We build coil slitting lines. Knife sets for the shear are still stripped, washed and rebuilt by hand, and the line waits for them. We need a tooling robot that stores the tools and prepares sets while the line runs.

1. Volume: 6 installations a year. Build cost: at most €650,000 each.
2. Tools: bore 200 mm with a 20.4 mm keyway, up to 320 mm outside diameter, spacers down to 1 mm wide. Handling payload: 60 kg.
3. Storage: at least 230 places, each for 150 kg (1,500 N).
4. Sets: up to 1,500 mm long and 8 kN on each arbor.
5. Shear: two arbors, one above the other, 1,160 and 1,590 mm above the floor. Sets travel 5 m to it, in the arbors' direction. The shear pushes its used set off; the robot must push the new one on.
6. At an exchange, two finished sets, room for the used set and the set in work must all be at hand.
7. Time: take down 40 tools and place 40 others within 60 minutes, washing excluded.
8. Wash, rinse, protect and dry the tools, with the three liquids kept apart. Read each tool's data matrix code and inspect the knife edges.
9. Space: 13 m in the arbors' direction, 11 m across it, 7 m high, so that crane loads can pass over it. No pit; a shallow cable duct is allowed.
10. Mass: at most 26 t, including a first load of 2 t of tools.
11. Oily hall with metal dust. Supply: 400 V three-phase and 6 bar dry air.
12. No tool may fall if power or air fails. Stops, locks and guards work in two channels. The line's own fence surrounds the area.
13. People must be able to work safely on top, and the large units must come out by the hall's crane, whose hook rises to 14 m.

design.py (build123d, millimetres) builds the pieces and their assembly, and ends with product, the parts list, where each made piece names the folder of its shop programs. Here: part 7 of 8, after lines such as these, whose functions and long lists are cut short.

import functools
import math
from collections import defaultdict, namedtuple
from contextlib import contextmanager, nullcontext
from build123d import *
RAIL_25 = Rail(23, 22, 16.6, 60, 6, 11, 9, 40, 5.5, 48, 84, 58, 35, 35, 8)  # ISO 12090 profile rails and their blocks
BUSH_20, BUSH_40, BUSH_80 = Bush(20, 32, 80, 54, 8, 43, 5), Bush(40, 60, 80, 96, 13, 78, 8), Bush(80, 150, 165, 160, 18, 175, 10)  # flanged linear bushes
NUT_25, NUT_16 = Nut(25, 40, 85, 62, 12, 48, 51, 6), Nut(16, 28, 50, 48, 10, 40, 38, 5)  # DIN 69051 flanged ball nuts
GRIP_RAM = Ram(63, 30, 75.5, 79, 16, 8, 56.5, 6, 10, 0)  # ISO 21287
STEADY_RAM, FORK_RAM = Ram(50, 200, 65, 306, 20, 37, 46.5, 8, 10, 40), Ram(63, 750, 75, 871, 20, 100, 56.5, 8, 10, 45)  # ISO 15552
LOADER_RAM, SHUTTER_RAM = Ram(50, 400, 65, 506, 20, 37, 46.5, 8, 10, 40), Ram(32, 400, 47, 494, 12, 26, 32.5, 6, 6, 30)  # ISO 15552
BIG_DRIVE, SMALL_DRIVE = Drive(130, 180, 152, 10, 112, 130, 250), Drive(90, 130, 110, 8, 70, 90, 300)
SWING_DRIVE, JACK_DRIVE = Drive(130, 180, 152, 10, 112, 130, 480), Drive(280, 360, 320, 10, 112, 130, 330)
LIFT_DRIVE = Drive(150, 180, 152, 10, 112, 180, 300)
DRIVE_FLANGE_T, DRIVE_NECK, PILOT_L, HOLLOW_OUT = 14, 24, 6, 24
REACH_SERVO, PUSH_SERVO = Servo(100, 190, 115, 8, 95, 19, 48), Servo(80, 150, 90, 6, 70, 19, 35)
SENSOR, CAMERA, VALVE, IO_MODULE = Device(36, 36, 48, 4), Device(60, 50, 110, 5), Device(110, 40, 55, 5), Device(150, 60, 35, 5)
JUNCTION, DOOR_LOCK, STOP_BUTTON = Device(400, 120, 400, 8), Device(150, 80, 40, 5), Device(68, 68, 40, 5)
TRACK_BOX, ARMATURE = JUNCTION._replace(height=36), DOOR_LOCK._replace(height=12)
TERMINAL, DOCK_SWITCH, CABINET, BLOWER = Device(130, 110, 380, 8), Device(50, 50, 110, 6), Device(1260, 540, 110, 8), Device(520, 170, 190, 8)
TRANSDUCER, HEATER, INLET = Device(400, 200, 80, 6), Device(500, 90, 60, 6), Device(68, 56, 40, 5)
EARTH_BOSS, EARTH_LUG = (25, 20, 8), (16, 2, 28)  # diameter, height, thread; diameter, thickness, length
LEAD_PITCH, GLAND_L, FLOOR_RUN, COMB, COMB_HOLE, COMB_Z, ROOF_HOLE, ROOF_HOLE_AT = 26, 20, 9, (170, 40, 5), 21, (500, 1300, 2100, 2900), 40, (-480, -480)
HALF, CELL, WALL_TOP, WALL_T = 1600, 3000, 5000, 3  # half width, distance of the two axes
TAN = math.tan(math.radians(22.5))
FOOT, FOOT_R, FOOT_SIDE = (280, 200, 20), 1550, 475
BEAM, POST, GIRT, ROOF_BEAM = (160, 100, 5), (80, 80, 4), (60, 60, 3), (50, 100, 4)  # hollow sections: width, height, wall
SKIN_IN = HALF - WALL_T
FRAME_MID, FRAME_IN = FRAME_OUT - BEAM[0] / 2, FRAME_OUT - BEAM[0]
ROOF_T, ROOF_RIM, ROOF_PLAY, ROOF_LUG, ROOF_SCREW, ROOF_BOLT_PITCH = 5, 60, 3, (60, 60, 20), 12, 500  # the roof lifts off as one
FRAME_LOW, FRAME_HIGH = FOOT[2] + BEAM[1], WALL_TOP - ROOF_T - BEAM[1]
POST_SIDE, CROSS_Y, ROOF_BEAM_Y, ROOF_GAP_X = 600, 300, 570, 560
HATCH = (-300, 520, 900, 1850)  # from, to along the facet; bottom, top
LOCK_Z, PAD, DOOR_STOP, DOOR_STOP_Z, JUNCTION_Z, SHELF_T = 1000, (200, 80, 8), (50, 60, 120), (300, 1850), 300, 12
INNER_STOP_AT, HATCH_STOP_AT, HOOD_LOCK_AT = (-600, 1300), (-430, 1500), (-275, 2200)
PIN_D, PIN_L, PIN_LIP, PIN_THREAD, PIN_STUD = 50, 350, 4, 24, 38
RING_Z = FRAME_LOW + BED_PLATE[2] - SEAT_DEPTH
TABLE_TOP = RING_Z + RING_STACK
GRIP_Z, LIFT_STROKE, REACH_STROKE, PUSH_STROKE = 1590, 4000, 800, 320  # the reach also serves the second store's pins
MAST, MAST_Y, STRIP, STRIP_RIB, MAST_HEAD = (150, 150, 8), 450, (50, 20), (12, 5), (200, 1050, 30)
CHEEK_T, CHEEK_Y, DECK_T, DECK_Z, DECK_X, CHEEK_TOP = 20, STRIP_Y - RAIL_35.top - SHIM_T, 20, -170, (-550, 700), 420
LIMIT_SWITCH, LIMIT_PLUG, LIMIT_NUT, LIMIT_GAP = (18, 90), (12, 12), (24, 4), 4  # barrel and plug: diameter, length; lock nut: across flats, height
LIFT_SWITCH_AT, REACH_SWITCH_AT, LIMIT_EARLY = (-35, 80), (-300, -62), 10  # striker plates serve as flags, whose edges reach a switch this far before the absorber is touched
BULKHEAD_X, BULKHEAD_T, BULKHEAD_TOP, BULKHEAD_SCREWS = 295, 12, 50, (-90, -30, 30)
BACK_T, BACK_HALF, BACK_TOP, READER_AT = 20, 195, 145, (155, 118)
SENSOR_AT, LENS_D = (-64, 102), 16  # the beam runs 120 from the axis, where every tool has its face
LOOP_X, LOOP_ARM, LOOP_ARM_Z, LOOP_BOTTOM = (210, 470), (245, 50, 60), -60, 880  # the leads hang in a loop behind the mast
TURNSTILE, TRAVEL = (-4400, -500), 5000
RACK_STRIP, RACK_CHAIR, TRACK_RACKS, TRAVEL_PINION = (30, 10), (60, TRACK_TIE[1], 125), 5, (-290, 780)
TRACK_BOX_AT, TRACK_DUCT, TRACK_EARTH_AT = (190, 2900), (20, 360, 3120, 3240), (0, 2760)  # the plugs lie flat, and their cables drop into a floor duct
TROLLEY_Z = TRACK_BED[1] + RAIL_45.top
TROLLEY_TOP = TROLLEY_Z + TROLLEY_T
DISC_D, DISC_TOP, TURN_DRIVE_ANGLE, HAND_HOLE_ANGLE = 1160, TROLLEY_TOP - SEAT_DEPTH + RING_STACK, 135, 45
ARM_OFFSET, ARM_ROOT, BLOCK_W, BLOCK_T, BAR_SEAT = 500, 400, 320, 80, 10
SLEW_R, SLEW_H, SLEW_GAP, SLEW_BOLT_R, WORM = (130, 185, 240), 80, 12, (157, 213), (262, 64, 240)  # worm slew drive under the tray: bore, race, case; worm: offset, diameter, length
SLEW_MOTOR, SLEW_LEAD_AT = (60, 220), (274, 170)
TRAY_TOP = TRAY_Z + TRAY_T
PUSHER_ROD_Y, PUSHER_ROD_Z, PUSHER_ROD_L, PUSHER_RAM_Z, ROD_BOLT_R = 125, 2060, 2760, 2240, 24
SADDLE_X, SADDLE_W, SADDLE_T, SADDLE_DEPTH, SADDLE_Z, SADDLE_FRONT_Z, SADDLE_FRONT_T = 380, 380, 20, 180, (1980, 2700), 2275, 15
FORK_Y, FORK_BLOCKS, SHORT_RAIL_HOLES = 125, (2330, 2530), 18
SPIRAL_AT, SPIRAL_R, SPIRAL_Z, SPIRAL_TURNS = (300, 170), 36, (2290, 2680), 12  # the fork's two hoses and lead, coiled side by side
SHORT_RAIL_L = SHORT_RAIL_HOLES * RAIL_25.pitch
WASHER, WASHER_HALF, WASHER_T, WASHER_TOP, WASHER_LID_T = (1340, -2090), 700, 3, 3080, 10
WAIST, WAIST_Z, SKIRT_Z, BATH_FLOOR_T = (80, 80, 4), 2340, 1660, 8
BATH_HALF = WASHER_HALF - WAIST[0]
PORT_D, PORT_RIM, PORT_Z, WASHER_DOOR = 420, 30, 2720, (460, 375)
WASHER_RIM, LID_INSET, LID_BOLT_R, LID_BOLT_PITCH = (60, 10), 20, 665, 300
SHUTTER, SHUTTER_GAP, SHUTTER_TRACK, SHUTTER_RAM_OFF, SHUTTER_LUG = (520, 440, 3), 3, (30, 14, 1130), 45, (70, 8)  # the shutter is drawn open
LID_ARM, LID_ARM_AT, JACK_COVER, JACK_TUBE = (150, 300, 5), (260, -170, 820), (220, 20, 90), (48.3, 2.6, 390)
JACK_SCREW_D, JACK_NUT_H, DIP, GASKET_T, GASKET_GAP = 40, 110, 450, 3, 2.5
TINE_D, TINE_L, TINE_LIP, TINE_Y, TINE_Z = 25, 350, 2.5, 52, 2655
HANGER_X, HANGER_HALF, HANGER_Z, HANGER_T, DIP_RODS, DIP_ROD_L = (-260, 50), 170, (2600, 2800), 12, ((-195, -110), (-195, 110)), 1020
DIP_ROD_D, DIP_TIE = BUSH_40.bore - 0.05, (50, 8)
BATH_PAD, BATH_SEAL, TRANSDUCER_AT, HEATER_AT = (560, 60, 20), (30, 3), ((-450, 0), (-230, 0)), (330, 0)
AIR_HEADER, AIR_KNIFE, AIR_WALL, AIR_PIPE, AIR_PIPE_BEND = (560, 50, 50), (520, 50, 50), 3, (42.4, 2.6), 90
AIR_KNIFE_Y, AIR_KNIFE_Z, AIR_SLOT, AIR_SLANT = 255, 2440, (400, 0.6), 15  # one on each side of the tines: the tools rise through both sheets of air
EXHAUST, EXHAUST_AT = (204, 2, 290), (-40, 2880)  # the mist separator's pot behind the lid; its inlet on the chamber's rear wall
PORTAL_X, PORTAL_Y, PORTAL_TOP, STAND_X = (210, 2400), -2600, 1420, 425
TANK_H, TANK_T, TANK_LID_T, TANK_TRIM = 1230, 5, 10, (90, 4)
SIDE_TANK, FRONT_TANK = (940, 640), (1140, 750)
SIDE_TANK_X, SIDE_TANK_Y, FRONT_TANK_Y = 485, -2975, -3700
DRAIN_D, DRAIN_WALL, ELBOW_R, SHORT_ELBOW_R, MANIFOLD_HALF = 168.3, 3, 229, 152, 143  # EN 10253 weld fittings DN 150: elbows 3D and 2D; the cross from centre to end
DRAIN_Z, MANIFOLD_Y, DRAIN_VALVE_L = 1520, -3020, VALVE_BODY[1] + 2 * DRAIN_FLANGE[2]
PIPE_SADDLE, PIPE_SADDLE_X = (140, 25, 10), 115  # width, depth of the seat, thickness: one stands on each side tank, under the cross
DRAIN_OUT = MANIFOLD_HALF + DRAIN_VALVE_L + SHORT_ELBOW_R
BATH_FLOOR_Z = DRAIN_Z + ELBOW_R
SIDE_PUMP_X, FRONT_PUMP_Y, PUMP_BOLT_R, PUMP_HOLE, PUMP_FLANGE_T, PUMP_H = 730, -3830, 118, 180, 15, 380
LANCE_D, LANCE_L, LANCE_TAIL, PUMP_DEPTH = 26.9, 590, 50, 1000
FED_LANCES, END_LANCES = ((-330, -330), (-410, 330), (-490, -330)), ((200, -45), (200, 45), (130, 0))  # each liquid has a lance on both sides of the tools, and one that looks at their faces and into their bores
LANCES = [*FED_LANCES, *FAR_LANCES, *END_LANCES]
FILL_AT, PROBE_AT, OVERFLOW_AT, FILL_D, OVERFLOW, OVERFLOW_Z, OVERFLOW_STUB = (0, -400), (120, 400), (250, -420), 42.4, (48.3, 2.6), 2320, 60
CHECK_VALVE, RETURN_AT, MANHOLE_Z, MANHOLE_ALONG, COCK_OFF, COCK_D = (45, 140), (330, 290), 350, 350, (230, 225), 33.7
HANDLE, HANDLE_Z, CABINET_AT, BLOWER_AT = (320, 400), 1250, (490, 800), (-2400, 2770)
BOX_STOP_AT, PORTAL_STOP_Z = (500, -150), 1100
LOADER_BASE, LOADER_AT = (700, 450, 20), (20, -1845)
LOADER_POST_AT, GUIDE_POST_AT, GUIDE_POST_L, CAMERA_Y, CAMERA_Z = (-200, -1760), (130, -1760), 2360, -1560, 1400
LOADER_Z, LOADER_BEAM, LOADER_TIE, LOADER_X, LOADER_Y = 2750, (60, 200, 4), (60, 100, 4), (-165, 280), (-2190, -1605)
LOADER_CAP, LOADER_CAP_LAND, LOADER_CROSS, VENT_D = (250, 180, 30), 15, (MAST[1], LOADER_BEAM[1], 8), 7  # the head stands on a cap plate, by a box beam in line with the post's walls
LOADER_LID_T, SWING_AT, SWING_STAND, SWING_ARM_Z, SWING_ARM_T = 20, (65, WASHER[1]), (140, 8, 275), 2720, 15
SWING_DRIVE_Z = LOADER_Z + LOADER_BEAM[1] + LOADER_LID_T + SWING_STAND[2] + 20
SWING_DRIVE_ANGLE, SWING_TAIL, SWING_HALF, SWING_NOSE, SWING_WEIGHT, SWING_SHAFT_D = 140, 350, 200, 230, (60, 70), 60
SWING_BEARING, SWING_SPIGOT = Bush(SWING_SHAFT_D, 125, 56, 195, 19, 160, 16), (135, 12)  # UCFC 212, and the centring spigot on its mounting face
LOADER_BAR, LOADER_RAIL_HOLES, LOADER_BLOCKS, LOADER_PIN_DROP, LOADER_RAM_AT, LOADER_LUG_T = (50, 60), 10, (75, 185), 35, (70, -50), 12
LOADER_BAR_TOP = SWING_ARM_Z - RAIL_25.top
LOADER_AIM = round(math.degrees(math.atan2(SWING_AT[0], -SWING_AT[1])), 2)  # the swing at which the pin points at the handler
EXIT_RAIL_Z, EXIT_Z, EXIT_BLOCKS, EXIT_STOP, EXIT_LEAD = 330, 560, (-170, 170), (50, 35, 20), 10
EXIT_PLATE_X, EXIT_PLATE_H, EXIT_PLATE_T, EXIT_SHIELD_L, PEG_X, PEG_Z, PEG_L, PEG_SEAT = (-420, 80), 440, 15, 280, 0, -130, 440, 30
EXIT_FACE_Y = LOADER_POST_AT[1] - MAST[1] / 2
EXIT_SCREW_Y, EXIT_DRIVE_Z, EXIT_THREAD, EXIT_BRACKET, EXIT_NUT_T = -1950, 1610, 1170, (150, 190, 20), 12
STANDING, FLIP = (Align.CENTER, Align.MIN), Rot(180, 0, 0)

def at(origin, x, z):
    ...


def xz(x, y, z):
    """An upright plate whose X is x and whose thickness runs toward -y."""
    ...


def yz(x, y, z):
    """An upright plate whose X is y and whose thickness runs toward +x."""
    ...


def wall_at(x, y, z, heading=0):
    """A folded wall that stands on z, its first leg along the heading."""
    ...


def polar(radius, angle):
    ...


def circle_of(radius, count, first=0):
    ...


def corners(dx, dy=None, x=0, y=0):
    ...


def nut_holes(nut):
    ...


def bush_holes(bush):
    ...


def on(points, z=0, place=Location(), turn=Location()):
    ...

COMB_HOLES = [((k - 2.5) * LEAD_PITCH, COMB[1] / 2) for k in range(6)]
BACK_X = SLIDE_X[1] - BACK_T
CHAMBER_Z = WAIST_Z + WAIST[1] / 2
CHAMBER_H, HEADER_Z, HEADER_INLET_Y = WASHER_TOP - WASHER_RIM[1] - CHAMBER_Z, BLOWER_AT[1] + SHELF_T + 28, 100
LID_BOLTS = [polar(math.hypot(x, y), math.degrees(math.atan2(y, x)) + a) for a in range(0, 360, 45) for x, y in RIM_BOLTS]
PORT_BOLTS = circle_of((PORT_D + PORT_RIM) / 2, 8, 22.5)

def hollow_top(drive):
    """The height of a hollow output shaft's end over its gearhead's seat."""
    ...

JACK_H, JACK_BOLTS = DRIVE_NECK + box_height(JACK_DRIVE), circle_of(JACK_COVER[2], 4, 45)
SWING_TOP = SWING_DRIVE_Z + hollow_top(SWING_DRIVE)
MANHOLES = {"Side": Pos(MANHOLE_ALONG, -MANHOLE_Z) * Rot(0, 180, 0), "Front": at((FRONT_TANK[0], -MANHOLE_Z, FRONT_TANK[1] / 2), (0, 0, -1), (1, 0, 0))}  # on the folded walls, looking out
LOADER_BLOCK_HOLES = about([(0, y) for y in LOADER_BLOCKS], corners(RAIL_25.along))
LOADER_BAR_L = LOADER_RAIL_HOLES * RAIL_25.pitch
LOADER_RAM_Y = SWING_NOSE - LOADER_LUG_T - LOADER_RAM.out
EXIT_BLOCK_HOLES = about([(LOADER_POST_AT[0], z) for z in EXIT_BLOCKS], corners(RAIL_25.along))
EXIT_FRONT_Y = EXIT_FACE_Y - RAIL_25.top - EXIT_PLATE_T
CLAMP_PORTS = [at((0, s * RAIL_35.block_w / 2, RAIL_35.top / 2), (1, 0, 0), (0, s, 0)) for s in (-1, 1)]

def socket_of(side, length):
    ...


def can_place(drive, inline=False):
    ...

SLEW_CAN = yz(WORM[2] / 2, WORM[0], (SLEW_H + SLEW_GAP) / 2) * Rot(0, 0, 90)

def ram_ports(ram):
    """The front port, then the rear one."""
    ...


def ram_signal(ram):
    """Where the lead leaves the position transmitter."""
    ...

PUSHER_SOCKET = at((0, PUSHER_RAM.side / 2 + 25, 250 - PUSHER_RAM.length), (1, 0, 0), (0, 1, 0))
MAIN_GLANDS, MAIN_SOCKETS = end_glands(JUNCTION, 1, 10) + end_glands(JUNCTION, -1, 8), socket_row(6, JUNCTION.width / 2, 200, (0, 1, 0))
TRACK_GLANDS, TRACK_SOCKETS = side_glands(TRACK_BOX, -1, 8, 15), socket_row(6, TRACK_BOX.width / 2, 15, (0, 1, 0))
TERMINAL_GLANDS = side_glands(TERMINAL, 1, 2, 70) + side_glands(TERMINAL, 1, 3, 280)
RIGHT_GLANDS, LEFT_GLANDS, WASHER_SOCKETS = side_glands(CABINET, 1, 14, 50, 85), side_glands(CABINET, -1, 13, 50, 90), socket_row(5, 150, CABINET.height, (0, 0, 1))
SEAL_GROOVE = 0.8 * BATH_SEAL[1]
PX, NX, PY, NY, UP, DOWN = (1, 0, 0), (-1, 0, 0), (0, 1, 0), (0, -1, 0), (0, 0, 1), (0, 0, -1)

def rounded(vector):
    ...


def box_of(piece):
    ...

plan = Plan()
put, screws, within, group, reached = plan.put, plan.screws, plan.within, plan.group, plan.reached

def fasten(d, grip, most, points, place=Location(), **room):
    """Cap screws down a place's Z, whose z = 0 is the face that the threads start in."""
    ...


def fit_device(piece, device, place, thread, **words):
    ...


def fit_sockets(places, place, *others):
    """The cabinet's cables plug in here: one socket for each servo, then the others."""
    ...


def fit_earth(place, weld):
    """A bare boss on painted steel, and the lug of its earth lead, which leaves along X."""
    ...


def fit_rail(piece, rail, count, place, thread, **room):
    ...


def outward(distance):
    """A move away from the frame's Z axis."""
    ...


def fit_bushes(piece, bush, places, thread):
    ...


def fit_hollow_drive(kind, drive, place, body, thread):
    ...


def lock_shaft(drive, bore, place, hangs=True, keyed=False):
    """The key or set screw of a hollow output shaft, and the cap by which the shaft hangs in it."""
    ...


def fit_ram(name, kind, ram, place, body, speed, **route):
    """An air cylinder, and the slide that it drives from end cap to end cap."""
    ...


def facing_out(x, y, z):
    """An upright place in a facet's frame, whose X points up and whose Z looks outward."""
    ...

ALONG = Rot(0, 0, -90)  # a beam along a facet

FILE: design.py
# ================================================================ assembly: washer, tanks and loader
def build_washer():
    plan.mounted += put("Portal foot", *[Pos(x, PORTAL_Y) for x in PORTAL_X])
    put("Portal post", *[Pos(x, PORTAL_Y, FOOT[2]) for x in PORTAL_X], weld=["Portal foot"])
    put("Portal beam", Pos(sum(PORTAL_X) / 2, PORTAL_Y, PORTAL_TOP - POST[1] / 2), weld=["Portal post"])
    rail = Pos(PORTAL_X[1], PORTAL_Y + POST[0] / 2 + HANDLE[0] / 2 + 20, HANDLE_Z) * Rot(0, 0, 90)
    put("Grab rail beam", rail * Pos(0, 0, -POST[1] / 2), way=PY, weld=["Portal post"])
    put("Grab rail", rail, weld=["Grab rail beam"])
    back = at((CABINET_AT[0], PORTAL_Y + POST[0] / 2, CABINET_AT[1]), NX, PY)
    put("Cabinet plate", back, way=PY, weld=["Portal post", "Portal beam"])
    box, pad = back * Pos(0, 0, PAD[2]) * Rot(0, 0, 90), facing_out(PORTAL_X[1] + POST[0] / 2, PORTAL_Y, PORTAL_STOP_Z)
    put("Switch pad", pad, own=UP, travel=40, weld=["Portal post"])
    fit_device("Washer box", CABINET, box, PAD[2])
    fit_device("Supply inlet", INLET, box * Pos(0, 0, CABINET.height), 8)
    fit_sockets(WASHER_SOCKETS, box, "Signal socket")
    fit_device("Emergency stop", STOP_BUTTON, box * Pos(*BOX_STOP_AT, CABINET.height), 8)
    fit_device("Emergency stop", STOP_BUTTON, pad * Pos(0, 0, PAD[2]), PAD[2] - 1)
    fit_earth(at((CABINET_AT[0] + CABINET.width / 2 + 170, PORTAL_Y + POST[0] / 2, PORTAL_TOP - POST[1] / 2), NX, PY), ["Portal beam"])
    with within(Pos(*WASHER)):
        mid = WASHER_HALF - WAIST[0] / 2
        stand_y, eighths = mid * math.sqrt(2) - STAND_X, [Rot(0, 0, a) for a in range(0, 360, 45)]
        legs = [Pos(s * STAND_X, stand_y) * Rot(0, 0, s * 45) for s in (-1, 1)]
        plan.mounted += put("Portal foot", *legs)
        put("Washer leg", *[leg * Pos(0, 0, FOOT[2]) for leg in legs], weld=["Portal foot"])
        put("Washer bracket", *[Pos(s * STAND_X, -stand_y, PORTAL_TOP) * Rot(0, 0, s * 45) * xz(0, 10, 0) for s in (-1, 1)], weld=["Portal beam"])
        ring = lambda z: put("Waist beam", *[e * Pos(mid, 0, z) * ALONG for e in eighths], weld=["Waist beam", "Waist post", "Washer leg", "Washer bracket"])
        ring(SKIRT_Z)
        put("Waist post", *[e * Rot(0, 0, 22.5) * Pos(mid * math.hypot(1, TAN), 0, SKIRT_Z + WAIST[1] / 2) for e in eighths], weld=["Waist beam"])
        ring(WAIST_Z)
        put("Bath shell", *[Rot(0, 0, a) * wall_at(BATH_HALF, 0, SKIRT_Z, 90) for a in (-90, 90)], travel=800, weld=["Waist beam", "Bath shell"])
        put("Bath floor", Pos(0, 0, BATH_FLOOR_Z), travel=700, weld=["Bath shell"])
        floor, plan.wet = BATH_FLOOR_Z + BATH_FLOOR_T, True
        put("Spray lance", *[Pos(x, y, floor) * Rot(0, 0, math.degrees(math.atan2(y, x - HANGER_X[0] + TINE_L / 2))) for x, y in LANCES], weld=["Bath floor"])
        put("Check valve", *[Pos(x, y, floor - LANCE_TAIL) * Rot(0, 0, math.copysign(90, -y)) * FLIP for x, y in FED_LANCES], way=DOWN, weld=["Spray lance"])
        put("Level probe", Pos(*PROBE_AT, floor), weld=["Bath floor"])
        put("Overflow pipe", Pos(*OVERFLOW_AT, floor), weld=["Bath floor"])
        put("Overflow stub", Pos(*OVERFLOW_AT, BATH_FLOOR_Z) * FLIP, way=DOWN, weld=["Bath floor"])
        put("Fill valve", Pos(*FILL_AT, BATH_FLOOR_Z) * FLIP, way=DOWN, weld=["Bath floor"])
        for piece, device, place in [("Transducer", TRANSDUCER, p) for p in TRANSDUCER_AT] + [("Bath heater", HEATER, HEATER_AT)]:
            with within(Pos(*place, floor) * Rot(0, 0, 90)):
                put("Bath pad", Location(), weld=["Bath floor"])
                put("Bath seal", Pos(0, 0, BATH_PAD[2] + SEAL_GROOVE / 2))
                fit_device(piece, device, Pos(0, 0, BATH_PAD[2]), 9)
        shells = ["Port shell", "Loading shell"]
        for piece, a in zip(shells, (-90, 90)):
            put(piece, Rot(0, 0, a) * wall_at(WASHER_HALF, 0, CHAMBER_Z, 90), weld=["Waist beam", *shells])
        wall = WASHER_T - WASHER_HALF
        put("Air header", yz(wall, 0, HEADER_Z), way=PX, weld=shells)
        put("Air knife", *[Pos(wall + AIR_KNIFE[0] / 2, s * AIR_KNIFE_Y, AIR_KNIFE_Z) * Rot(0, 0, a) for s, a in ((-1, 0), (1, 180))], way=PX, weld=shells)
        put("Air pipe", *[Pos(wall + AIR_HEADER[2], s * AIR_KNIFE_Y, HEADER_Z) for s in (-1, 1)], way=PX, weld=["Air header", "Air knife"])
        put("Mist separator", at((EXHAUST_AT[0], WASHER_HALF, EXHAUST_AT[1]), NX, PY), way=PY, travel=50, weld=shells)
        for k, eighth in enumerate(eighths):
            put("Washer rim", eighth * Pos(0, 0, WASHER_TOP - WASHER_RIM[1]), weld=["Washer rim", shells[1 <= k <= 4]])
        build_shutter()
        fit_port(xz(0, -WASHER_HALF, PORT_Z), shells, "Port pane", "Port clamp")
        with group("washer lid", travel=DIP_ROD_L + 50):
            build_washer_lid()
        screws(8, 25, on(LID_BOLTS, WASHER_TOP + WASHER_LID_T))
        plan.wet = False


def fit_port(place, walls, *covers):
    """A welded ring, a gasket, and the covers that are screwed over it."""
    with within(place):
        put("Port ring", Location(), travel=20, weld=walls)
        put("Port gasket", Pos(0, 0, PAD[2]), travel=20)
        grip = GASKET_GAP
        for cover in covers:
            put(cover, Pos(0, 0, PAD[2] + grip), travel=20)
            grip += box_of(cover).size.Z
        fasten(6, grip, PAD[2] - 0.5, PORT_BOLTS, Pos(0, 0, PAD[2]))


def build_shutter():
    """It rises over the loading opening, on a lip seal, before pumps or blower may run; the air then leaves by the mist separator."""
    x, foot, length = -WASHER_HALF - SHUTTER_RAM_OFF, SKIRT_Z + 20, SHUTTER_TRACK[2]
    face = Pos(x, 0, foot + SHUTTER_LUG[1] + SHUTTER_RAM.length) * Rot(0, 0, 90)
    tracks = [Pos(-WASHER_HALF, SHUTTER[0] / 2, SKIRT_Z) * Rot(0, 0, 90), at((-WASHER_HALF, -SHUTTER[0] / 2, SKIRT_Z + length), NY, DOWN)]
    put("Shutter ram lug", Pos(x, 0, foot), way=NX, travel=50, weld=["Waist beam"])
    put("Shutter track", *tracks, way=NX, travel=40, weld=["Waist beam", "Loading shell"])
    seal, = put("Door seal", at((-WASHER_HALF, 0, CHAMBER_Z), NY, NX), way=NX, travel=40)
    plan.joins.append([seal, "Loading shell-1", "glue"])
    fit_ram("shutter", "Shutter", SHUTTER_RAM, face, "shutter", 400, travel=20)
    fasten(SHUTTER_RAM.screw, SHUTTER_LUG[1], 12, corners(SHUTTER_RAM.holes), Pos(x, 0, foot + SHUTTER_LUG[1]) * FLIP)
    with within(body="shutter"):
        with group("shutter", travel=SKIRT_Z + length - CHAMBER_Z + SHUTTER[1] + 10):
            put("Shutter", yz(-WASHER_HALF - SHUTTER_GAP - SHUTTER[2], 0, CHAMBER_Z - SHUTTER[1]))
            put("Shutter rod lug", Pos(x, 0, face.position.Z + SHUTTER_RAM.out), way=NX, weld=["Shutter"])
        fasten(SHUTTER_RAM.rod_screw, SHUTTER_LUG[1], 10, [(0, 0)], face * Pos(0, 0, SHUTTER_RAM.out))

def build_washer_lid():
    top = WASHER_TOP + WASHER_LID_T
    put("Washer lid half", Pos(0, 0, WASHER_TOP))
    put("Guide lid half", Rot(0, 0, 180) * Pos(0, 0, WASHER_TOP), weld=["Washer lid half"])
    put("Lid arm", Pos(LID_ARM_AT[0], sum(LID_ARM_AT[1:]) / 2, top + LID_ARM[1] / 2) * Rot(0, 0, 90), weld=["Washer lid half"])
    put("Lid arm cap", *[at((LID_ARM_AT[0], y, top + LID_ARM[1] / 2), PX, way) for y, way in zip(LID_ARM_AT[1:], (NY, PY))], own=UP, weld=["Lid arm"])
    put("Dip rod", *on(DIP_RODS, WASHER_TOP - DIP_ROD_L), way=DOWN)
    fasten(16, WASHER_LID_T, 32, DIP_RODS, Pos(0, 0, WASHER_TOP))
    with within(Pos(0, 0, top) * Rot(0, 0, 90)):
        jack = plan.unit(("Jack case", Location(), None), ("Jack screw", Location(), "hanger"), travel=400)
        fasten(JACK_DRIVE.screw, DRIVE_FLANGE_T, WASHER_LID_T + 2, corners(JACK_DRIVE.holes))
        with group("jack cover", travel=DIP):
            put("Jack cover", Pos(0, 0, JACK_H))
            put("Jack tube", Pos(0, 0, JACK_H + JACK_COVER[1]), weld=["Jack cover"])
            put("Jack tube cap", Pos(0, 0, JACK_H + JACK_COVER[1] + JACK_TUBE[2]), weld=["Jack tube"])
        plan.wet = False
        fasten(8, JACK_COVER[1], 16, JACK_BOLTS, Pos(0, 0, JACK_H))
        plan.wet = True
    with within(body="hanger"):
        with group("hanger", DOWN, DIP_ROD_L):
            put("Hanger plate", yz(HANGER_X[0], 0, HANGER_Z[0]))
            put("Hanger shelf", *[Pos(0, 0, z) for z in HANGER_Z], way=PX, weld=["Hanger plate"])
            put("Tine", *[yz(HANGER_X[0], s * TINE_Y, TINE_Z) for s in (-1, 1)], way=NX, weld=["Hanger plate"])
            fit_bushes("Dip bush", BUSH_40, on(DIP_RODS, HANGER_Z[1] + HANGER_T) + on(DIP_RODS, HANGER_Z[0], turn=FLIP), HANGER_T)
        fasten(16, HANGER_T, 28, [(0, 0)], Pos(0, 0, HANGER_Z[1] + HANGER_T) * FLIP, aside=lambda _: (120, 0, 0))
    put("Dip tie", Pos(0, 0, WASHER_TOP - DIP_ROD_L - DIP_TIE[1]), way=DOWN)
    fasten(16, DIP_TIE[1], 32, DIP_RODS, Pos(0, 0, WASHER_TOP - DIP_ROD_L) * FLIP)
    plan.joint("dip", "slide", "frame", "hanger", axis=DOWN, span=(0, DIP))
    for end in (0, DIP):
        plan.stop("dip", end, *jack)
    plan.drive("dip", jack, 3200, 9600, 50)


def build_tanks():
    tanks = [("Side", SIDE_TANK, Pos(WASHER[0] + s * SIDE_TANK_X, SIDE_TANK_Y), s < 0) for s in (-1, 1)] + [("Front", FRONT_TANK, Pos(WASHER[0], FRONT_TANK_Y), False)]
    for kind, size, place, mirrored in tanks:
        floor, walls = f"{kind} tank floor", [f"{kind} tank wall", f"{kind} manhole wall"]
        seat, opposite = [Rot(0, 0, a) * wall_at(-size[0] / 2, -size[1] / 2, ROOF_T) for a in ((180, 0) if kind == "Side" else (0, 180))]
        with within(place), group("tank", NY, 900):
            plan.mounted += put(floor, Location())  # a tank stands by its weight
            for wall, where in zip(walls, (opposite, seat)):
                put(wall, where, weld=[floor, *walls])
            put("Tank corner", *[Rot(0, 0, 90 * k) * Pos(-size[k % 2] / 2 - TANK_TRIM[1], -size[1 - k % 2] / 2 - TANK_TRIM[1], ROOF_T) for k in range(4)], weld=walls)
            for k in range(4):
                band = f"{kind} tank {('short', 'long')[k % 2]} band"
                sides = [Rot(0, 0, 90 * k) * at((size[k % 2] / 2 + TANK_TRIM[1] / 2, -box_of(band).size.Z / 2, z), UP, PY) for z in (ROOF_T + TANK_TRIM[0] / 2, TANK_H - TANK_TRIM[0] / 2)]
                put(band, *sides, own=PY, weld=walls)
            put(f"{kind} tank lid", Pos(0, 0, TANK_H + TANK_LID_T) * Rot(0, 180, 0) if mirrored else Pos(0, 0, TANK_H), weld=walls)
            put("Drain cock", seat * MANHOLES[kind] * Pos(*COCK_OFF), own=UP, weld=walls)
            plan.wet = True
            fit_port(seat * MANHOLES[kind], walls, "Manhole cover")
            plan.wet = False
    for x, y, a in [(s * SIDE_PUMP_X, MANIFOLD_Y, -90) for s in (-1, 1)] + [(0, FRONT_PUMP_Y, 0)]:
        seat = Pos(WASHER[0] + x, y, TANK_H + TANK_LID_T) * Rot(0, 0, a)
        put("Pump", seat, travel=PUMP_DEPTH + 50)
        fasten(10, PUMP_FLANGE_T, TANK_LID_T, circle_of(PUMP_BOLT_R, 4, 45), seat)
    piping = ["Drain elbow", "Drain pipe", "Pipe saddle", "Drain cross", "Drain valve", "Down pipe", "Bath floor"]
    put("Drain elbow", at((*WASHER, BATH_FLOOR_Z), NY, DOWN), way=DOWN, travel=15, weld=piping)
    put("Drain pipe", xz(WASHER[0], WASHER[1] - ELBOW_R, DRAIN_Z), way=NY, travel=500, weld=piping)
    with within(Pos(WASHER[0], MANIFOLD_Y, DRAIN_Z)):
        put("Pipe saddle", *[yz(s * PIPE_SADDLE_X - PIPE_SADDLE[2] / 2, 0, 0) for s in (-1, 1)], weld=["Side tank lid"])
        put("Drain cross", Location(), travel=200, weld=piping)
        for branch in [Rot(0, 0, a) for a in (0, -90, 180)]:
            put("Drain valve", branch * yz(MANIFOLD_HALF, 0, 0), travel=250, weld=piping)
            put("Down pipe", branch * Pos(DRAIN_OUT, 0, -SHORT_ELBOW_R) * FLIP, weld=piping)
            put("Branch elbow", branch * at((DRAIN_OUT, 0, -SHORT_ELBOW_R), NX, UP), weld=piping)


def build_loader():
    plan.mounted += put("Loader base", Pos(*LOADER_AT))
    put("Loader post", Pos(*LOADER_POST_AT, LOADER_BASE[2]), weld=["Loader base"])
    fit_earth(Pos(LOADER_AT[0] + 230, LOADER_AT[1] - 150, LOADER_BASE[2]) * ALONG, ["Loader base"])
    with group("camera post", NY, 500):
        put("Camera post", Pos(*GUIDE_POST_AT, LOADER_BASE[2]), weld=["Loader base"])
        put("Camera arm", Pos(0, 0, CAMERA_Z), way=PY, weld=["Camera post"])
        fit_device("Camera", CAMERA, Pos(PEG_X, CAMERA_Y, CAMERA_Z) * FLIP, PAD[2])
    put("Loader cap", Pos(LOADER_POST_AT[0] + (LOADER_CAP[0] - MAST[0]) / 2 - LOADER_CAP_LAND, LOADER_POST_AT[1], LOADER_Z - LOADER_CAP[2]), weld=["Loader post"])
    put("Loader cross beam", Pos(sum(LOADER_X) / 2, LOADER_POST_AT[1], LOADER_Z + LOADER_CROSS[1] / 2), weld=["Loader cap"])
    put("Loader beam", *[Pos(x, sum(LOADER_Y) / 2, LOADER_Z + LOADER_BEAM[1] / 2) * ALONG for x in LOADER_X], travel=250, weld=["Loader cap", "Loader cross beam"])
    put("Loader tie", *[Pos(sum(LOADER_X) / 2, y - s * LOADER_TIE[0] / 2, LOADER_Z + LOADER_TIE[1] / 2) for y, s in zip(LOADER_Y, (-1, 1))], travel=250, weld=["Loader beam"])
    lid = LOADER_Z + LOADER_BEAM[1]
    put("Loader lid", Pos(0, 0, lid), weld=["Loader beam", "Loader cross beam"])
    put("Swing stand", Pos(*SWING_AT, lid + LOADER_LID_T), weld=["Loader lid"])
    seat = Pos(*SWING_AT, SWING_DRIVE_Z) * Rot(0, 0, SWING_DRIVE_ANGLE)
    put("Swing seat", seat * Pos(0, 0, -20), weld=["Swing stand"])
    shelf = Pos(LOADER_X[1] + (LOADER_BEAM[0] + BLOWER.width) / 2, *BLOWER_AT) * Rot(0, 0, 90)
    put("Blower plate", shelf, weld=["Loader beam"])
    fit_device("Blower", BLOWER, shelf * Pos(0, 0, SHELF_T), SHELF_T - 1)
    motor = fit_hollow_drive("Swing", SWING_DRIVE, seat, "swing", 18)
    with within(Pos(*SWING_AT, lid) * FLIP):
        plan.unit(("Swing bearing", Location(), None), ("Swing bearing inner", Location(), "swing"), path=[(0, 0, 30), (0, -150, 0), (0, 0, 250)])
        fasten(SWING_BEARING.screw, SWING_BEARING.thick, LOADER_LID_T + 1, bush_holes(SWING_BEARING), aside=outward(120))
    with within(Pos(*SWING_AT), "swing"):
        build_swing_arm()
        plan.joint("swing", "hinge", "frame", "swing", span=(-90, LOADER_AIM))
    plan.drive("swing", motor, 210, 630, 90)


def build_swing_arm():
    """It stands on the swing's axis, with its pin along +Y."""
    forward = lambda x, y, z: at((x, y, z), NX, PY)
    rear, (ram_x, ram_z) = SWING_NOSE - LOADER_BAR_L, (LOADER_RAM_AT[0], SWING_ARM_Z + LOADER_RAM_AT[1])
    with group("swing arm", path=[(0, 0, SWING_ARM_Z - SWING_TOP), (-20, 0, 0), (0, -1200, 0)]):
        put("Swing plate", Pos(0, 0, SWING_ARM_Z))
        put("Swing shaft", Pos(0, 0, SWING_ARM_Z + SWING_ARM_T) * Rot(0, 0, SWING_DRIVE_ANGLE), weld=["Swing plate"])
        put("Swing weight", *[forward(s * (SWING_HALF - SWING_WEIGHT[0] / 2 - 5), -SWING_TAIL, SWING_ARM_Z - SWING_WEIGHT[1] / 2) for s in (-1, 1)], way=DOWN, weld=["Swing plate"])
        put("Loader ram lug", forward(ram_x, LOADER_RAM_Y, ram_z), way=DOWN, weld=["Swing plate"])
        put("Guide block", *[at((0, y, LOADER_BAR_TOP), PY, UP) for y in LOADER_BLOCKS], way=DOWN)
        fasten(6, SWING_ARM_T, RAIL_25.deep - 1, LOADER_BLOCK_HOLES, Pos(0, 0, SWING_ARM_Z))
        face = at((ram_x, LOADER_RAM_Y, ram_z), PX, PY)
        fit_ram("loader", "Loader", LOADER_RAM, face, "loader", 300, way=NY)
        fasten(LOADER_RAM.screw, LOADER_LUG_T, 16, corners(LOADER_RAM.holes), face)
        with within(body="loader"):
            with group("loader slide", PY, LOADER_BAR_L + 20):
                put("Loader bar", forward(0, rear, LOADER_BAR_TOP - LOADER_BAR[1] / 2))
                put("Loader rod lug", forward(0, SWING_NOSE - LOADER_LUG_T, LOADER_BAR_TOP), way=PX, weld=["Loader bar"])
                fit_rail("Loader rail", RAIL_25, LOADER_RAIL_HOLES, at((0, rear, LOADER_BAR_TOP), PY, UP), 12)
                put("Storage pin", xz(0, SWING_NOSE, LOADER_BAR_TOP - LOADER_PIN_DROP), way=PY, travel=PIN_STUD + 2)
            screws(LOADER_RAM.rod_screw, 30, [forward(ram_x, SWING_NOSE, ram_z)], "ISO10642")
    lock_shaft(SWING_DRIVE, SWING_SHAFT_D, Pos(0, 0, SWING_DRIVE_Z) * Rot(0, 0, SWING_DRIVE_ANGLE), keyed=True)


def build_inspection():
    x = LOADER_POST_AT[0]
    fit_rail("Short rail", RAIL_25, SHORT_RAIL_HOLES, at((x, EXIT_FACE_Y, EXIT_RAIL_Z), UP, NY), MAST[2] + 1)
    blocks = [put("Guide block", at((x, EXIT_FACE_Y, EXIT_Z + z), UP, NY), travel=EXIT_RAIL_Z + SHORT_RAIL_L + 50 - EXIT_Z - z, body="inspection slide")[0] for z in EXIT_BLOCKS]
    stops = put("Exit stop", *[Pos(x, EXIT_FACE_Y - EXIT_STOP[1] / 2, z) for z in (EXIT_RAIL_Z - EXIT_STOP[2], EXIT_RAIL_Z + SHORT_RAIL_L)], way=NY, weld=["Loader post"])
    span = (EXIT_RAIL_Z + RAIL_25.block_l / 2 - EXIT_Z - EXIT_BLOCKS[0], EXIT_RAIL_Z + SHORT_RAIL_L - RAIL_25.block_l / 2 - EXIT_Z - EXIT_BLOCKS[1])
    plan.joint("inspection lift", "slide", "frame", "inspection slide", (x, EXIT_FACE_Y, EXIT_Z), span=span)
    for end, block, stop in zip(span, blocks, stops):
        plan.stop("inspection lift", end, block, stop)
    nut_seat, face = Pos(x, EXIT_SCREW_Y, EXIT_Z + EXIT_PLATE_H / 2), xz(0, EXIT_FRONT_Y, EXIT_Z)
    with within(body="inspection slide"):
        with group("inspection slide", NY, 600):
            put("Exit plate", face * Pos(0, 0, -EXIT_PLATE_T))
            put("Exit shield", yz(EXIT_PLATE_X[0], EXIT_FRONT_Y, EXIT_Z), way=NY, weld=["Exit plate"])
            put("Exit nut plate", nut_seat * Pos(0, 0, -EXIT_NUT_T), way=NY, weld=["Exit plate"])
            seat = face * Pos(PEG_X, PEG_Z) * Rot(0, 0, 90)
            motor = fit_hollow_drive("Small", SMALL_DRIVE, seat, "roller", EXIT_PLATE_T)
            with within(body="roller"):
                with group("roller", PY, 200):
                    core, = put("Inspection roller", seat)
                    sleeve, = put("Roller sleeve", seat * Pos(0, 0, 10 - PEG_L), own=UP, travel=PEG_L + hollow_top(SMALL_DRIVE))
                plan.joins.append([sleeve, core, "glue"])
                lock_shaft(SMALL_DRIVE, PEG_SEAT, seat, False)
        fasten(6, EXIT_PLATE_T, RAIL_25.deep - 1, EXIT_BLOCK_HOLES, face * Pos(0, 0, -EXIT_PLATE_T))
    plan.joint("roller", "hinge", "inspection slide", "roller", tuple(seat.position), PY)
    plan.drive("roller", motor, 6, 18, 3600)
    seat = Pos(x, EXIT_SCREW_Y, EXIT_DRIVE_Z)
    spindle, nut = plan.unit(("Exit screw", seat, "inspection screw"), ("Exit nut", nut_seat, "inspection slide"), path=[(0, 0, 400), (0, -500, 0)])
    with within(body="inspection slide"):
        fasten(NUT_25.bolt, NUT_25.thick, EXIT_NUT_T, nut_holes(NUT_25), nut_seat)
    put("Exit drive bracket", seat * Pos(0, 0, -EXIT_BRACKET[2]), travel=200, weld=["Loader post"])
    motor = fit_hollow_drive("Small", SMALL_DRIVE, seat, "inspection screw", EXIT_BRACKET[2])
    with within(body="inspection screw"):
        lock_shaft(SMALL_DRIVE, PEG_SEAT, seat)
    plan.joint("inspection screw", "hinge", "frame", "inspection screw", tuple(seat.position))
    plan.couple("inspection screw", "inspection lift", -360 / EXIT_LEAD, spindle, nut, unit=True)
    plan.drive("inspection lift", motor, 3400, 10000, 100)


# ================================================================ cables and hoses
def lead(d, *stations, finish="black rubber"):
    """A run through corners, which are rounded to four diameters; a name among them says which body carries those that follow."""
    body, marks = "frame", []
    for station in stations:
        if isinstance(station, str):
            body = station
        else:
            marks.append((body, Vector(station)))
    legs = [b - a for (_, a), (_, b) in zip(marks, marks[1:])]
    through = [(*marks[0], legs[0])]
    room = [leg.length * (0.9 if k in (0, len(legs) - 1) else 0.48) for k, leg in enumerate(legs)]
    for k, ((body, corner), before, after) in enumerate(zip(marks[1:], legs, legs[1:])):
        cut = min(4 * d * math.tan(math.radians(before.get_angle(after) / 2)), *room[k:k + 2])
        through += [(body, corner - before.normalized() * cut, before), (body, corner + after.normalized() * cut, after)][:1 + (cut > 1)]
    through.append((*marks[-1], legs[-1]))
    plan.cables.append({"d": d, "finish": finish, "through": [[body, [round(v, 1) for v in point], rounded(way.normalized())] for body, point, way in through]})


def coil(centre, radii, start, end, rise=0):
    """The corners of a flat spiral, which winds up and unwinds as its joint turns; or of a rising one, which draws out."""
    count = round(abs(end - start) / 40)
    return [Vector(centre) + (*polar(radii[0] + (radii[1] - radii[0]) * n / count, start + (end - start) * n / count), rise * n / count) for n in range(count + 1)]


def earth_lead(number, *stations):
    lead(7, *stations, *into(f"Earth lug-{number}", yz(EARTH_LUG[2], 0, 4), 35), finish="#9ab520 plastic")


def spot(name, place, out=0):
    return tuple((plan.copy[name].place * place * Pos(0, 0, out)).position)


def out_of(name, place, out):
    """The first two corners of a run that leaves a copy up a place's Z."""
    return plan.copy[name].body, spot(name, place), spot(name, place, out)


def into(name, place, out):
    return plan.copy[name].body, spot(name, place, out), spot(name, place)


def into_motor(name, drive, out=70, inline=False):
    return into(name, can_place(drive, inline) * socket_of(drive.motor, drive.motor_l), out)


def to_floor(gland):
    """From a gland of the connector box down to the floor, the upper ones outside the lower; it returns the run and its y."""
    start = out_of("Connector box-1", gland, gland.position.Z + 50)
    return (*start, (*start[2][:2], FLOOR_RUN)), start[2][1]


def device_end(device, side=-1):
    """Where a lead leaves a housing's end, beside its lug."""
    return at((side * device.length / 2, device.width / 4, 20), PY, (side, 0, 0))


def device_side(device, side, z=20):
    return at((0, side * device.width / 2, z), PX, (0, side, 0))


def ram_leads(ram):
    """Two hoses and the transmitter's lead, each as its diameter, its place on the cylinder and its finish."""
    return [*[(8, port, AIR) for port in ram_ports(ram)], (5, ram_signal(ram), "black rubber")]


def wire_handler():
    comb_x, (down_x, loop_x), apex = (MAST[0] + COMB[1]) / 2, LOOP_X, COMB_Z[-1] + 90

    def to_mast(k, end):
        """Up through the slewing ring and round a coil, each lead on its own level; it returns the run and that level."""
        run, y = to_floor(MAIN_GLANDS[k])
        angle, z = (195, 145, 245, 95, 295, 45, 355)[k], TABLE_TOP + 30 + 19 * k
        x, rise = polar(66, angle)
        turns = coil((0, 0, z), (135, 215), angle + 60, end)
        return (*run, (x, y, FLOOR_RUN), (x, rise, FLOOR_RUN), (x, rise, z), *turns[:2], "mast", *turns[2:]), z

    def to_carriage(k):
        """Up the back of a column, down a hanging loop, and up through the loop arm; it returns the run and its height there."""
        (run, low), y, z = to_mast(k, 735), MAST_Y + COMB_HOLES[k][0], GRIP_Z + 70 + k * LEAD_PITCH
        return (*run, (down_x, y, low), (comb_x, y, low), (comb_x, y, apex), (down_x, y, apex), (down_x, y, LOOP_BOTTOM), "carriage", (loop_x, y, LOOP_BOTTOM), (loop_x, y, z)), z

    def over_deck(k, z):
        """Down from a height, along the deck, round a lying loop, and in over the rear of a web."""
        y, deck, rear, high = 215 + (2 - k) * 14, GRIP_Z + DECK_Z + 8, 400 - k * 14, GRIP_Z + 10
        return (loop_x, y, z), (loop_x, y, deck), (-70, y, deck), (-70, y - 70, high), "slide", (rear, y - 70, high), (rear, 40 * (k - 1), high)

    def to_slide(k):
        run, z = to_carriage(k)
        return *run, *over_deck(k, z)

    lead(14, *to_mast(6, 645)[0], *into_motor("Fast gear motor-1", BIG_DRIVE, 130))
    (run, z), end = to_carriage(5), into("Rail clamp-1", CLAMP_PORTS[0], 65)
    lead(8, *run, (loop_x, end[1][1], z), (*end[1][:2], z), *end, finish=AIR)
    start, end = out_of("Rail clamp-1", CLAMP_PORTS[1], 40), into("Rail clamp-2", CLAMP_PORTS[0], 40)
    lead(8, *start, (*start[2][:2], z), (*end[1][:2], z), *end, finish=AIR)
    run, z = to_carriage(4)
    end = into_motor("Lift gear motor-1", LIFT_DRIVE, 80, True)
    lead(16, *run, (loop_x, end[1][1], z), (loop_x, *end[1][1:]), *end)
    run, z = to_carriage(3)
    end = spot("Reach motor-1", socket_of(*REACH_SERVO[:2]))
    lead(14, *run, (loop_x, end[1], z), (*end[:2], z), end)
    valve, module = [lambda x, y=0, device=device: Pos(x, y, device.height) for device in (VALVE, IO_MODULE)]
    lead(8, *to_slide(0), *into("Valve block-1", valve(-35), 70), finish=AIR)
    lead(12, *to_slide(1), (120, 0, GRIP_Z + 10), (40, 0, GRIP_Z + 100), *into("Push motor-1", socket_of(*PUSH_SERVO[:2]), 50))
    lead(8, *to_slide(2), *into("Input module-1", module(-55), 90))
    plug = Pos(0, 0, LIMIT_SWITCH[1] + LIMIT_PLUG[1])
    lead(5, *out_of("Limit switch-1", plug, 54), *over_deck(3, GRIP_Z + LIFT_SWITCH_AT[1]), *into("Input module-1", module(-10, -18), 90))
    lead(5, *out_of("Limit switch-2", plug, 30), *into("Input module-1", module(-40, -18), 60))
    lead(5, *out_of("Input module-1", module(-25), 60), *into("Valve block-1", valve(-5), 40))
    low, back, top = GRIP_Z - 72, -BACK_X, BACK_TOP + 30
    for name, x, s, (_, z) in (("Distance sensor-1", 55, 1, SENSOR_AT), ("Code reader-1", 30, -1, READER_AT)):
        lead(5, *out_of("Input module-1", module(x), 35), (-50, s * 12, low + 12), (-BULKHEAD_X - 40, s * 12, low + 12), (back + 62, s * 64, low + 12), (back + 62, s * 64, GRIP_Z + top),
             *into(name, device_side(SENSOR, 1), top - z - SENSOR.width / 2))
    lead(5, *out_of("Input module-1", module(5, 15), 35), (-60, 15, low - 4), (-BULKHEAD_X - 40, 15, low - 4), (back + 30, 15, GRIP_Z - 50), (back - 60, 15, GRIP_Z - 50),
         *into("Grip cylinder-1", ram_signal(GRIP_RAM), 22))
    for port, s in zip(ram_ports(GRIP_RAM), (-1, 1)):
        lead(6, *out_of("Valve block-1", valve(35, s * 10), 35), (-90, s * 6 - 20, low - 4), (-BULKHEAD_X + 40, s * 6, low - 4), (-BULKHEAD_X - 40, s * 6, low - 4), (back + 30, s * 6, GRIP_Z - 55),
             (back - 60, s * 6, GRIP_Z - 55), *into("Grip cylinder-1", port, 29 - s * 4), finish=AIR)


def wire_tower():
    inner, high, hole = FRAME_IN - 50, FRAME_HIGH - 12, (ROOF_HOLE_AT[0], CELL + ROOF_HOLE_AT[1])

    def to_front(k, x, y):
        """Along the floor, past the handler's bed, to a place at the foot of a wall."""
        (run, start), lane = to_floor(MAIN_GLANDS[10 + k]), -800 - k * LEAD_PITCH
        return *run, (lane, start, FLOOR_RUN), (lane, max(y, -700), FLOOR_RUN), (x, y, FLOOR_RUN)

    end = into("Safety scanner-2", device_end(DOOR_LOCK), 50)
    x, y, _ = end[1]
    lead(6, *to_front(0, x, -inner), (x, -inner, RING_Z), (x, y, RING_Z), *end)
    end = into("Guard lock-1", device_end(DOOR_LOCK), HOOD_LOCK_AT[1] - DOOR_LOCK.length / 2 - HATCH[3] + 15)  # it passes under the hatch's upper edge
    x, y, z = 30 - SKIN_IN, -HATCH[1] - 20, end[1][2]
    lead(6, *to_front(1, -inner, y), (-inner, y, RING_Z), (x, y, RING_Z), (x, y, z), (x, *end[1][1:]), *end)
    end = into("Emergency stop-3", device_end(STOP_BUTTON), HATCH_STOP_AT[1] - STOP_BUTTON.length / 2 - RING_Z)
    lead(6, *to_front(2, end[1][0], CROSS_Y), (end[1][0], CROSS_Y, RING_Z), *end)
    end = into("Safety scanner-1", device_end(DOOR_LOCK), 50)
    x, y, _ = end[1]
    lead(6, *to_front(3, -inner, y), (-inner, y, RING_Z), (x, y, RING_Z), *end)
    (run, y), end = to_floor(MAIN_GLANDS[14]), into("Guard lock-2", device_end(DOOR_LOCK), 70)
    lead(6, *run, (-inner, y, FLOOR_RUN), (-inner, y, end[1][2]), *end)
    start, end = out_of("Guard lock-2", device_end(DOOR_LOCK, 1), 100), into("Emergency stop-1", device_end(STOP_BUTTON), 90)
    lead(6, *start, *[(100 - SKIN_IN, *corner[1:]) for corner in (start[2], end[1])], *end)
    run, y = to_floor(MAIN_GLANDS[15])
    lead(6, *run, (-900, y, FLOOR_RUN), (-900, CELL + 900, FLOOR_RUN), *into("Emergency stop-2", device_side(STOP_BUTTON, -1), LOCK_Z - STOP_BUTTON.width / 2 - FLOOR_RUN))
    (run, y), end = to_floor(MAIN_GLANDS[16]), into_motor("Slow gear motor-1", BIG_DRIVE, 90)
    lead(14, *run, (inner, y, FLOOR_RUN), (inner, y, high), (hole[0], y, high), (*hole, high), (*hole, end[1][2]), (hole[0], *end[1][1:]), *end)
    earth_lead(1, *out_of("Connector box-1", MAIN_GLANDS[-1], 40))
    for k, (d, port, finish) in enumerate(ram_leads(STEADY_RAM)):
        (run, y), step, end = to_floor(MAIN_GLANDS[7 + k]), k * LEAD_PITCH, into("Steady cylinder-1", port, 60 - 10 * k)
        lead(d, *run, (450 + step, y, FLOOR_RUN), (450 + step, -130 - step, FLOOR_RUN), (-1850 + step, -130 - step, FLOOR_RUN), (-1850 + step, -560 - step, FLOOR_RUN),
             (-1850 + step, -560 - step, end[1][2]), *end, finish=finish)

def wire_turnstile():
    point = lambda x, y, z: (TURNSTILE[0] + x, TURNSTILE[1] + y, z)
    under, deck, travel_y = TROLLEY_Z - 18, TROLLEY_TOP + 4, TRAVEL_PINION[1]

    def to_trolley(k, x, y):
        """Along the track's pan, round a lying loop, and under a hole in the trolley, high enough to pass over the covers."""
        apex = -480 + k * LEAD_PITCH
        return *out_of("Track connector-1", TRACK_GLANDS[k], TRACK_BOX_AT[1] - TRACK_BOX.width / 2 - GLAND_L - apex), point(x, apex, under - 10), "trolley", point(x, y - 150, under), point(x, y, under)

    end = into_motor("Fast gear motor-2", BIG_DRIVE, 70)
    lead(14, *to_trolley(0, 185, travel_y), point(185, travel_y, end[1][2]), (TURNSTILE[0] + 185, *end[1][1:]), *end)
    lead(6, *to_trolley(1, 220, travel_y), point(220, travel_y, deck + 26), point(220, 700, deck + 26), point(200, 600, deck), point(-330, 600, deck), point(-560, 200, deck), point(-560, -200, deck),
         point(-445, -400, deck), point(-445, -490, deck + 16), *into("Index switch-1", device_side(DOCK_SWITCH, 1), 36))
    end, level, far = into("Pusher case-1", PUSHER_SOCKET, 60), PUSHER_ROD_Z + 70, ARM_OFFSET + PUSHER_SOCKET.position.Y + 60
    lead(14, *to_trolley(2, -34, 0), "tray", point(-34, 0, TRAY_TOP + 90), point(-34, 200, level), point(-34, far, level), point(-250, far, PUSHER_RAM_Z + 50), point(-600, far, PUSHER_RAM_Z + 50), *end)
    for k, x, finish in ((3, -18, "black rubber"), (4, -4, AIR)):
        end = into("Terminal box-1", TERMINAL_GLANDS[k - 3], 150)
        lead(10, *to_trolley(k, x, 0), "tray", point(x, 0, end[1][2] + 20 * (4 - k)), *end, finish=finish)
    end = into("Slew drive case-1", SLEW_CAN * socket_of(*SLEW_MOTOR), WORM[0] - 2 * SLEW_MOTOR[0] / 3 - SLEW_LEAD_AT[1])
    lead(10, *to_trolley(5, 10, 0), "tray", point(10, 0, TRAY_TOP + 45), point(*SLEW_LEAD_AT, TRAY_TOP + 45), *end)
    end, level = into_motor("Slow gear motor-2", BIG_DRIVE, 90), DISC_TOP + 300
    turns = coil(point(0, 0, level), (230, 330), 20, -520)
    lead(14, *to_trolley(6, 0, -24), point(0, -24, level), *turns[:2], "turnstile", *turns[2:-1], (*end[1][:2], level), *end)
    earth_lead(4, spot("Track connector-1", TRACK_GLANDS[-1]))
    for k, (gland, (d, port, finish)) in enumerate(zip(TERMINAL_GLANDS[2:], ram_leads(FORK_RAM))):  # self-coiling hoses and lead, which draw out over the pusher's stroke
        start, end = out_of("Terminal box-1", gland, 50), into("Fork cylinder-1", port, 34)
        x, y, top = SADDLE_X + 40 + k * 60, ARM_OFFSET - FORK_RAM.side / 2 - 34, SADDLE_Z[1] + 60 + k * 30
        angle = 90 - k * 360 / len(TERMINAL_GLANDS[2:])
        turns = coil(point(*SPIRAL_AT, SPIRAL_Z[0]), (SPIRAL_R, SPIRAL_R), angle, angle + 360 * SPIRAL_TURNS, SPIRAL_Z[1] - SPIRAL_Z[0])
        lead(d, *start, (*start[2][:2], SPIRAL_Z[0] - 70), *turns[1:-1], "saddle", (turns[-1].X, turns[-1].Y, top), point(x, y, top), point(x + 50, y, end[1][2]), *end, finish=finish)
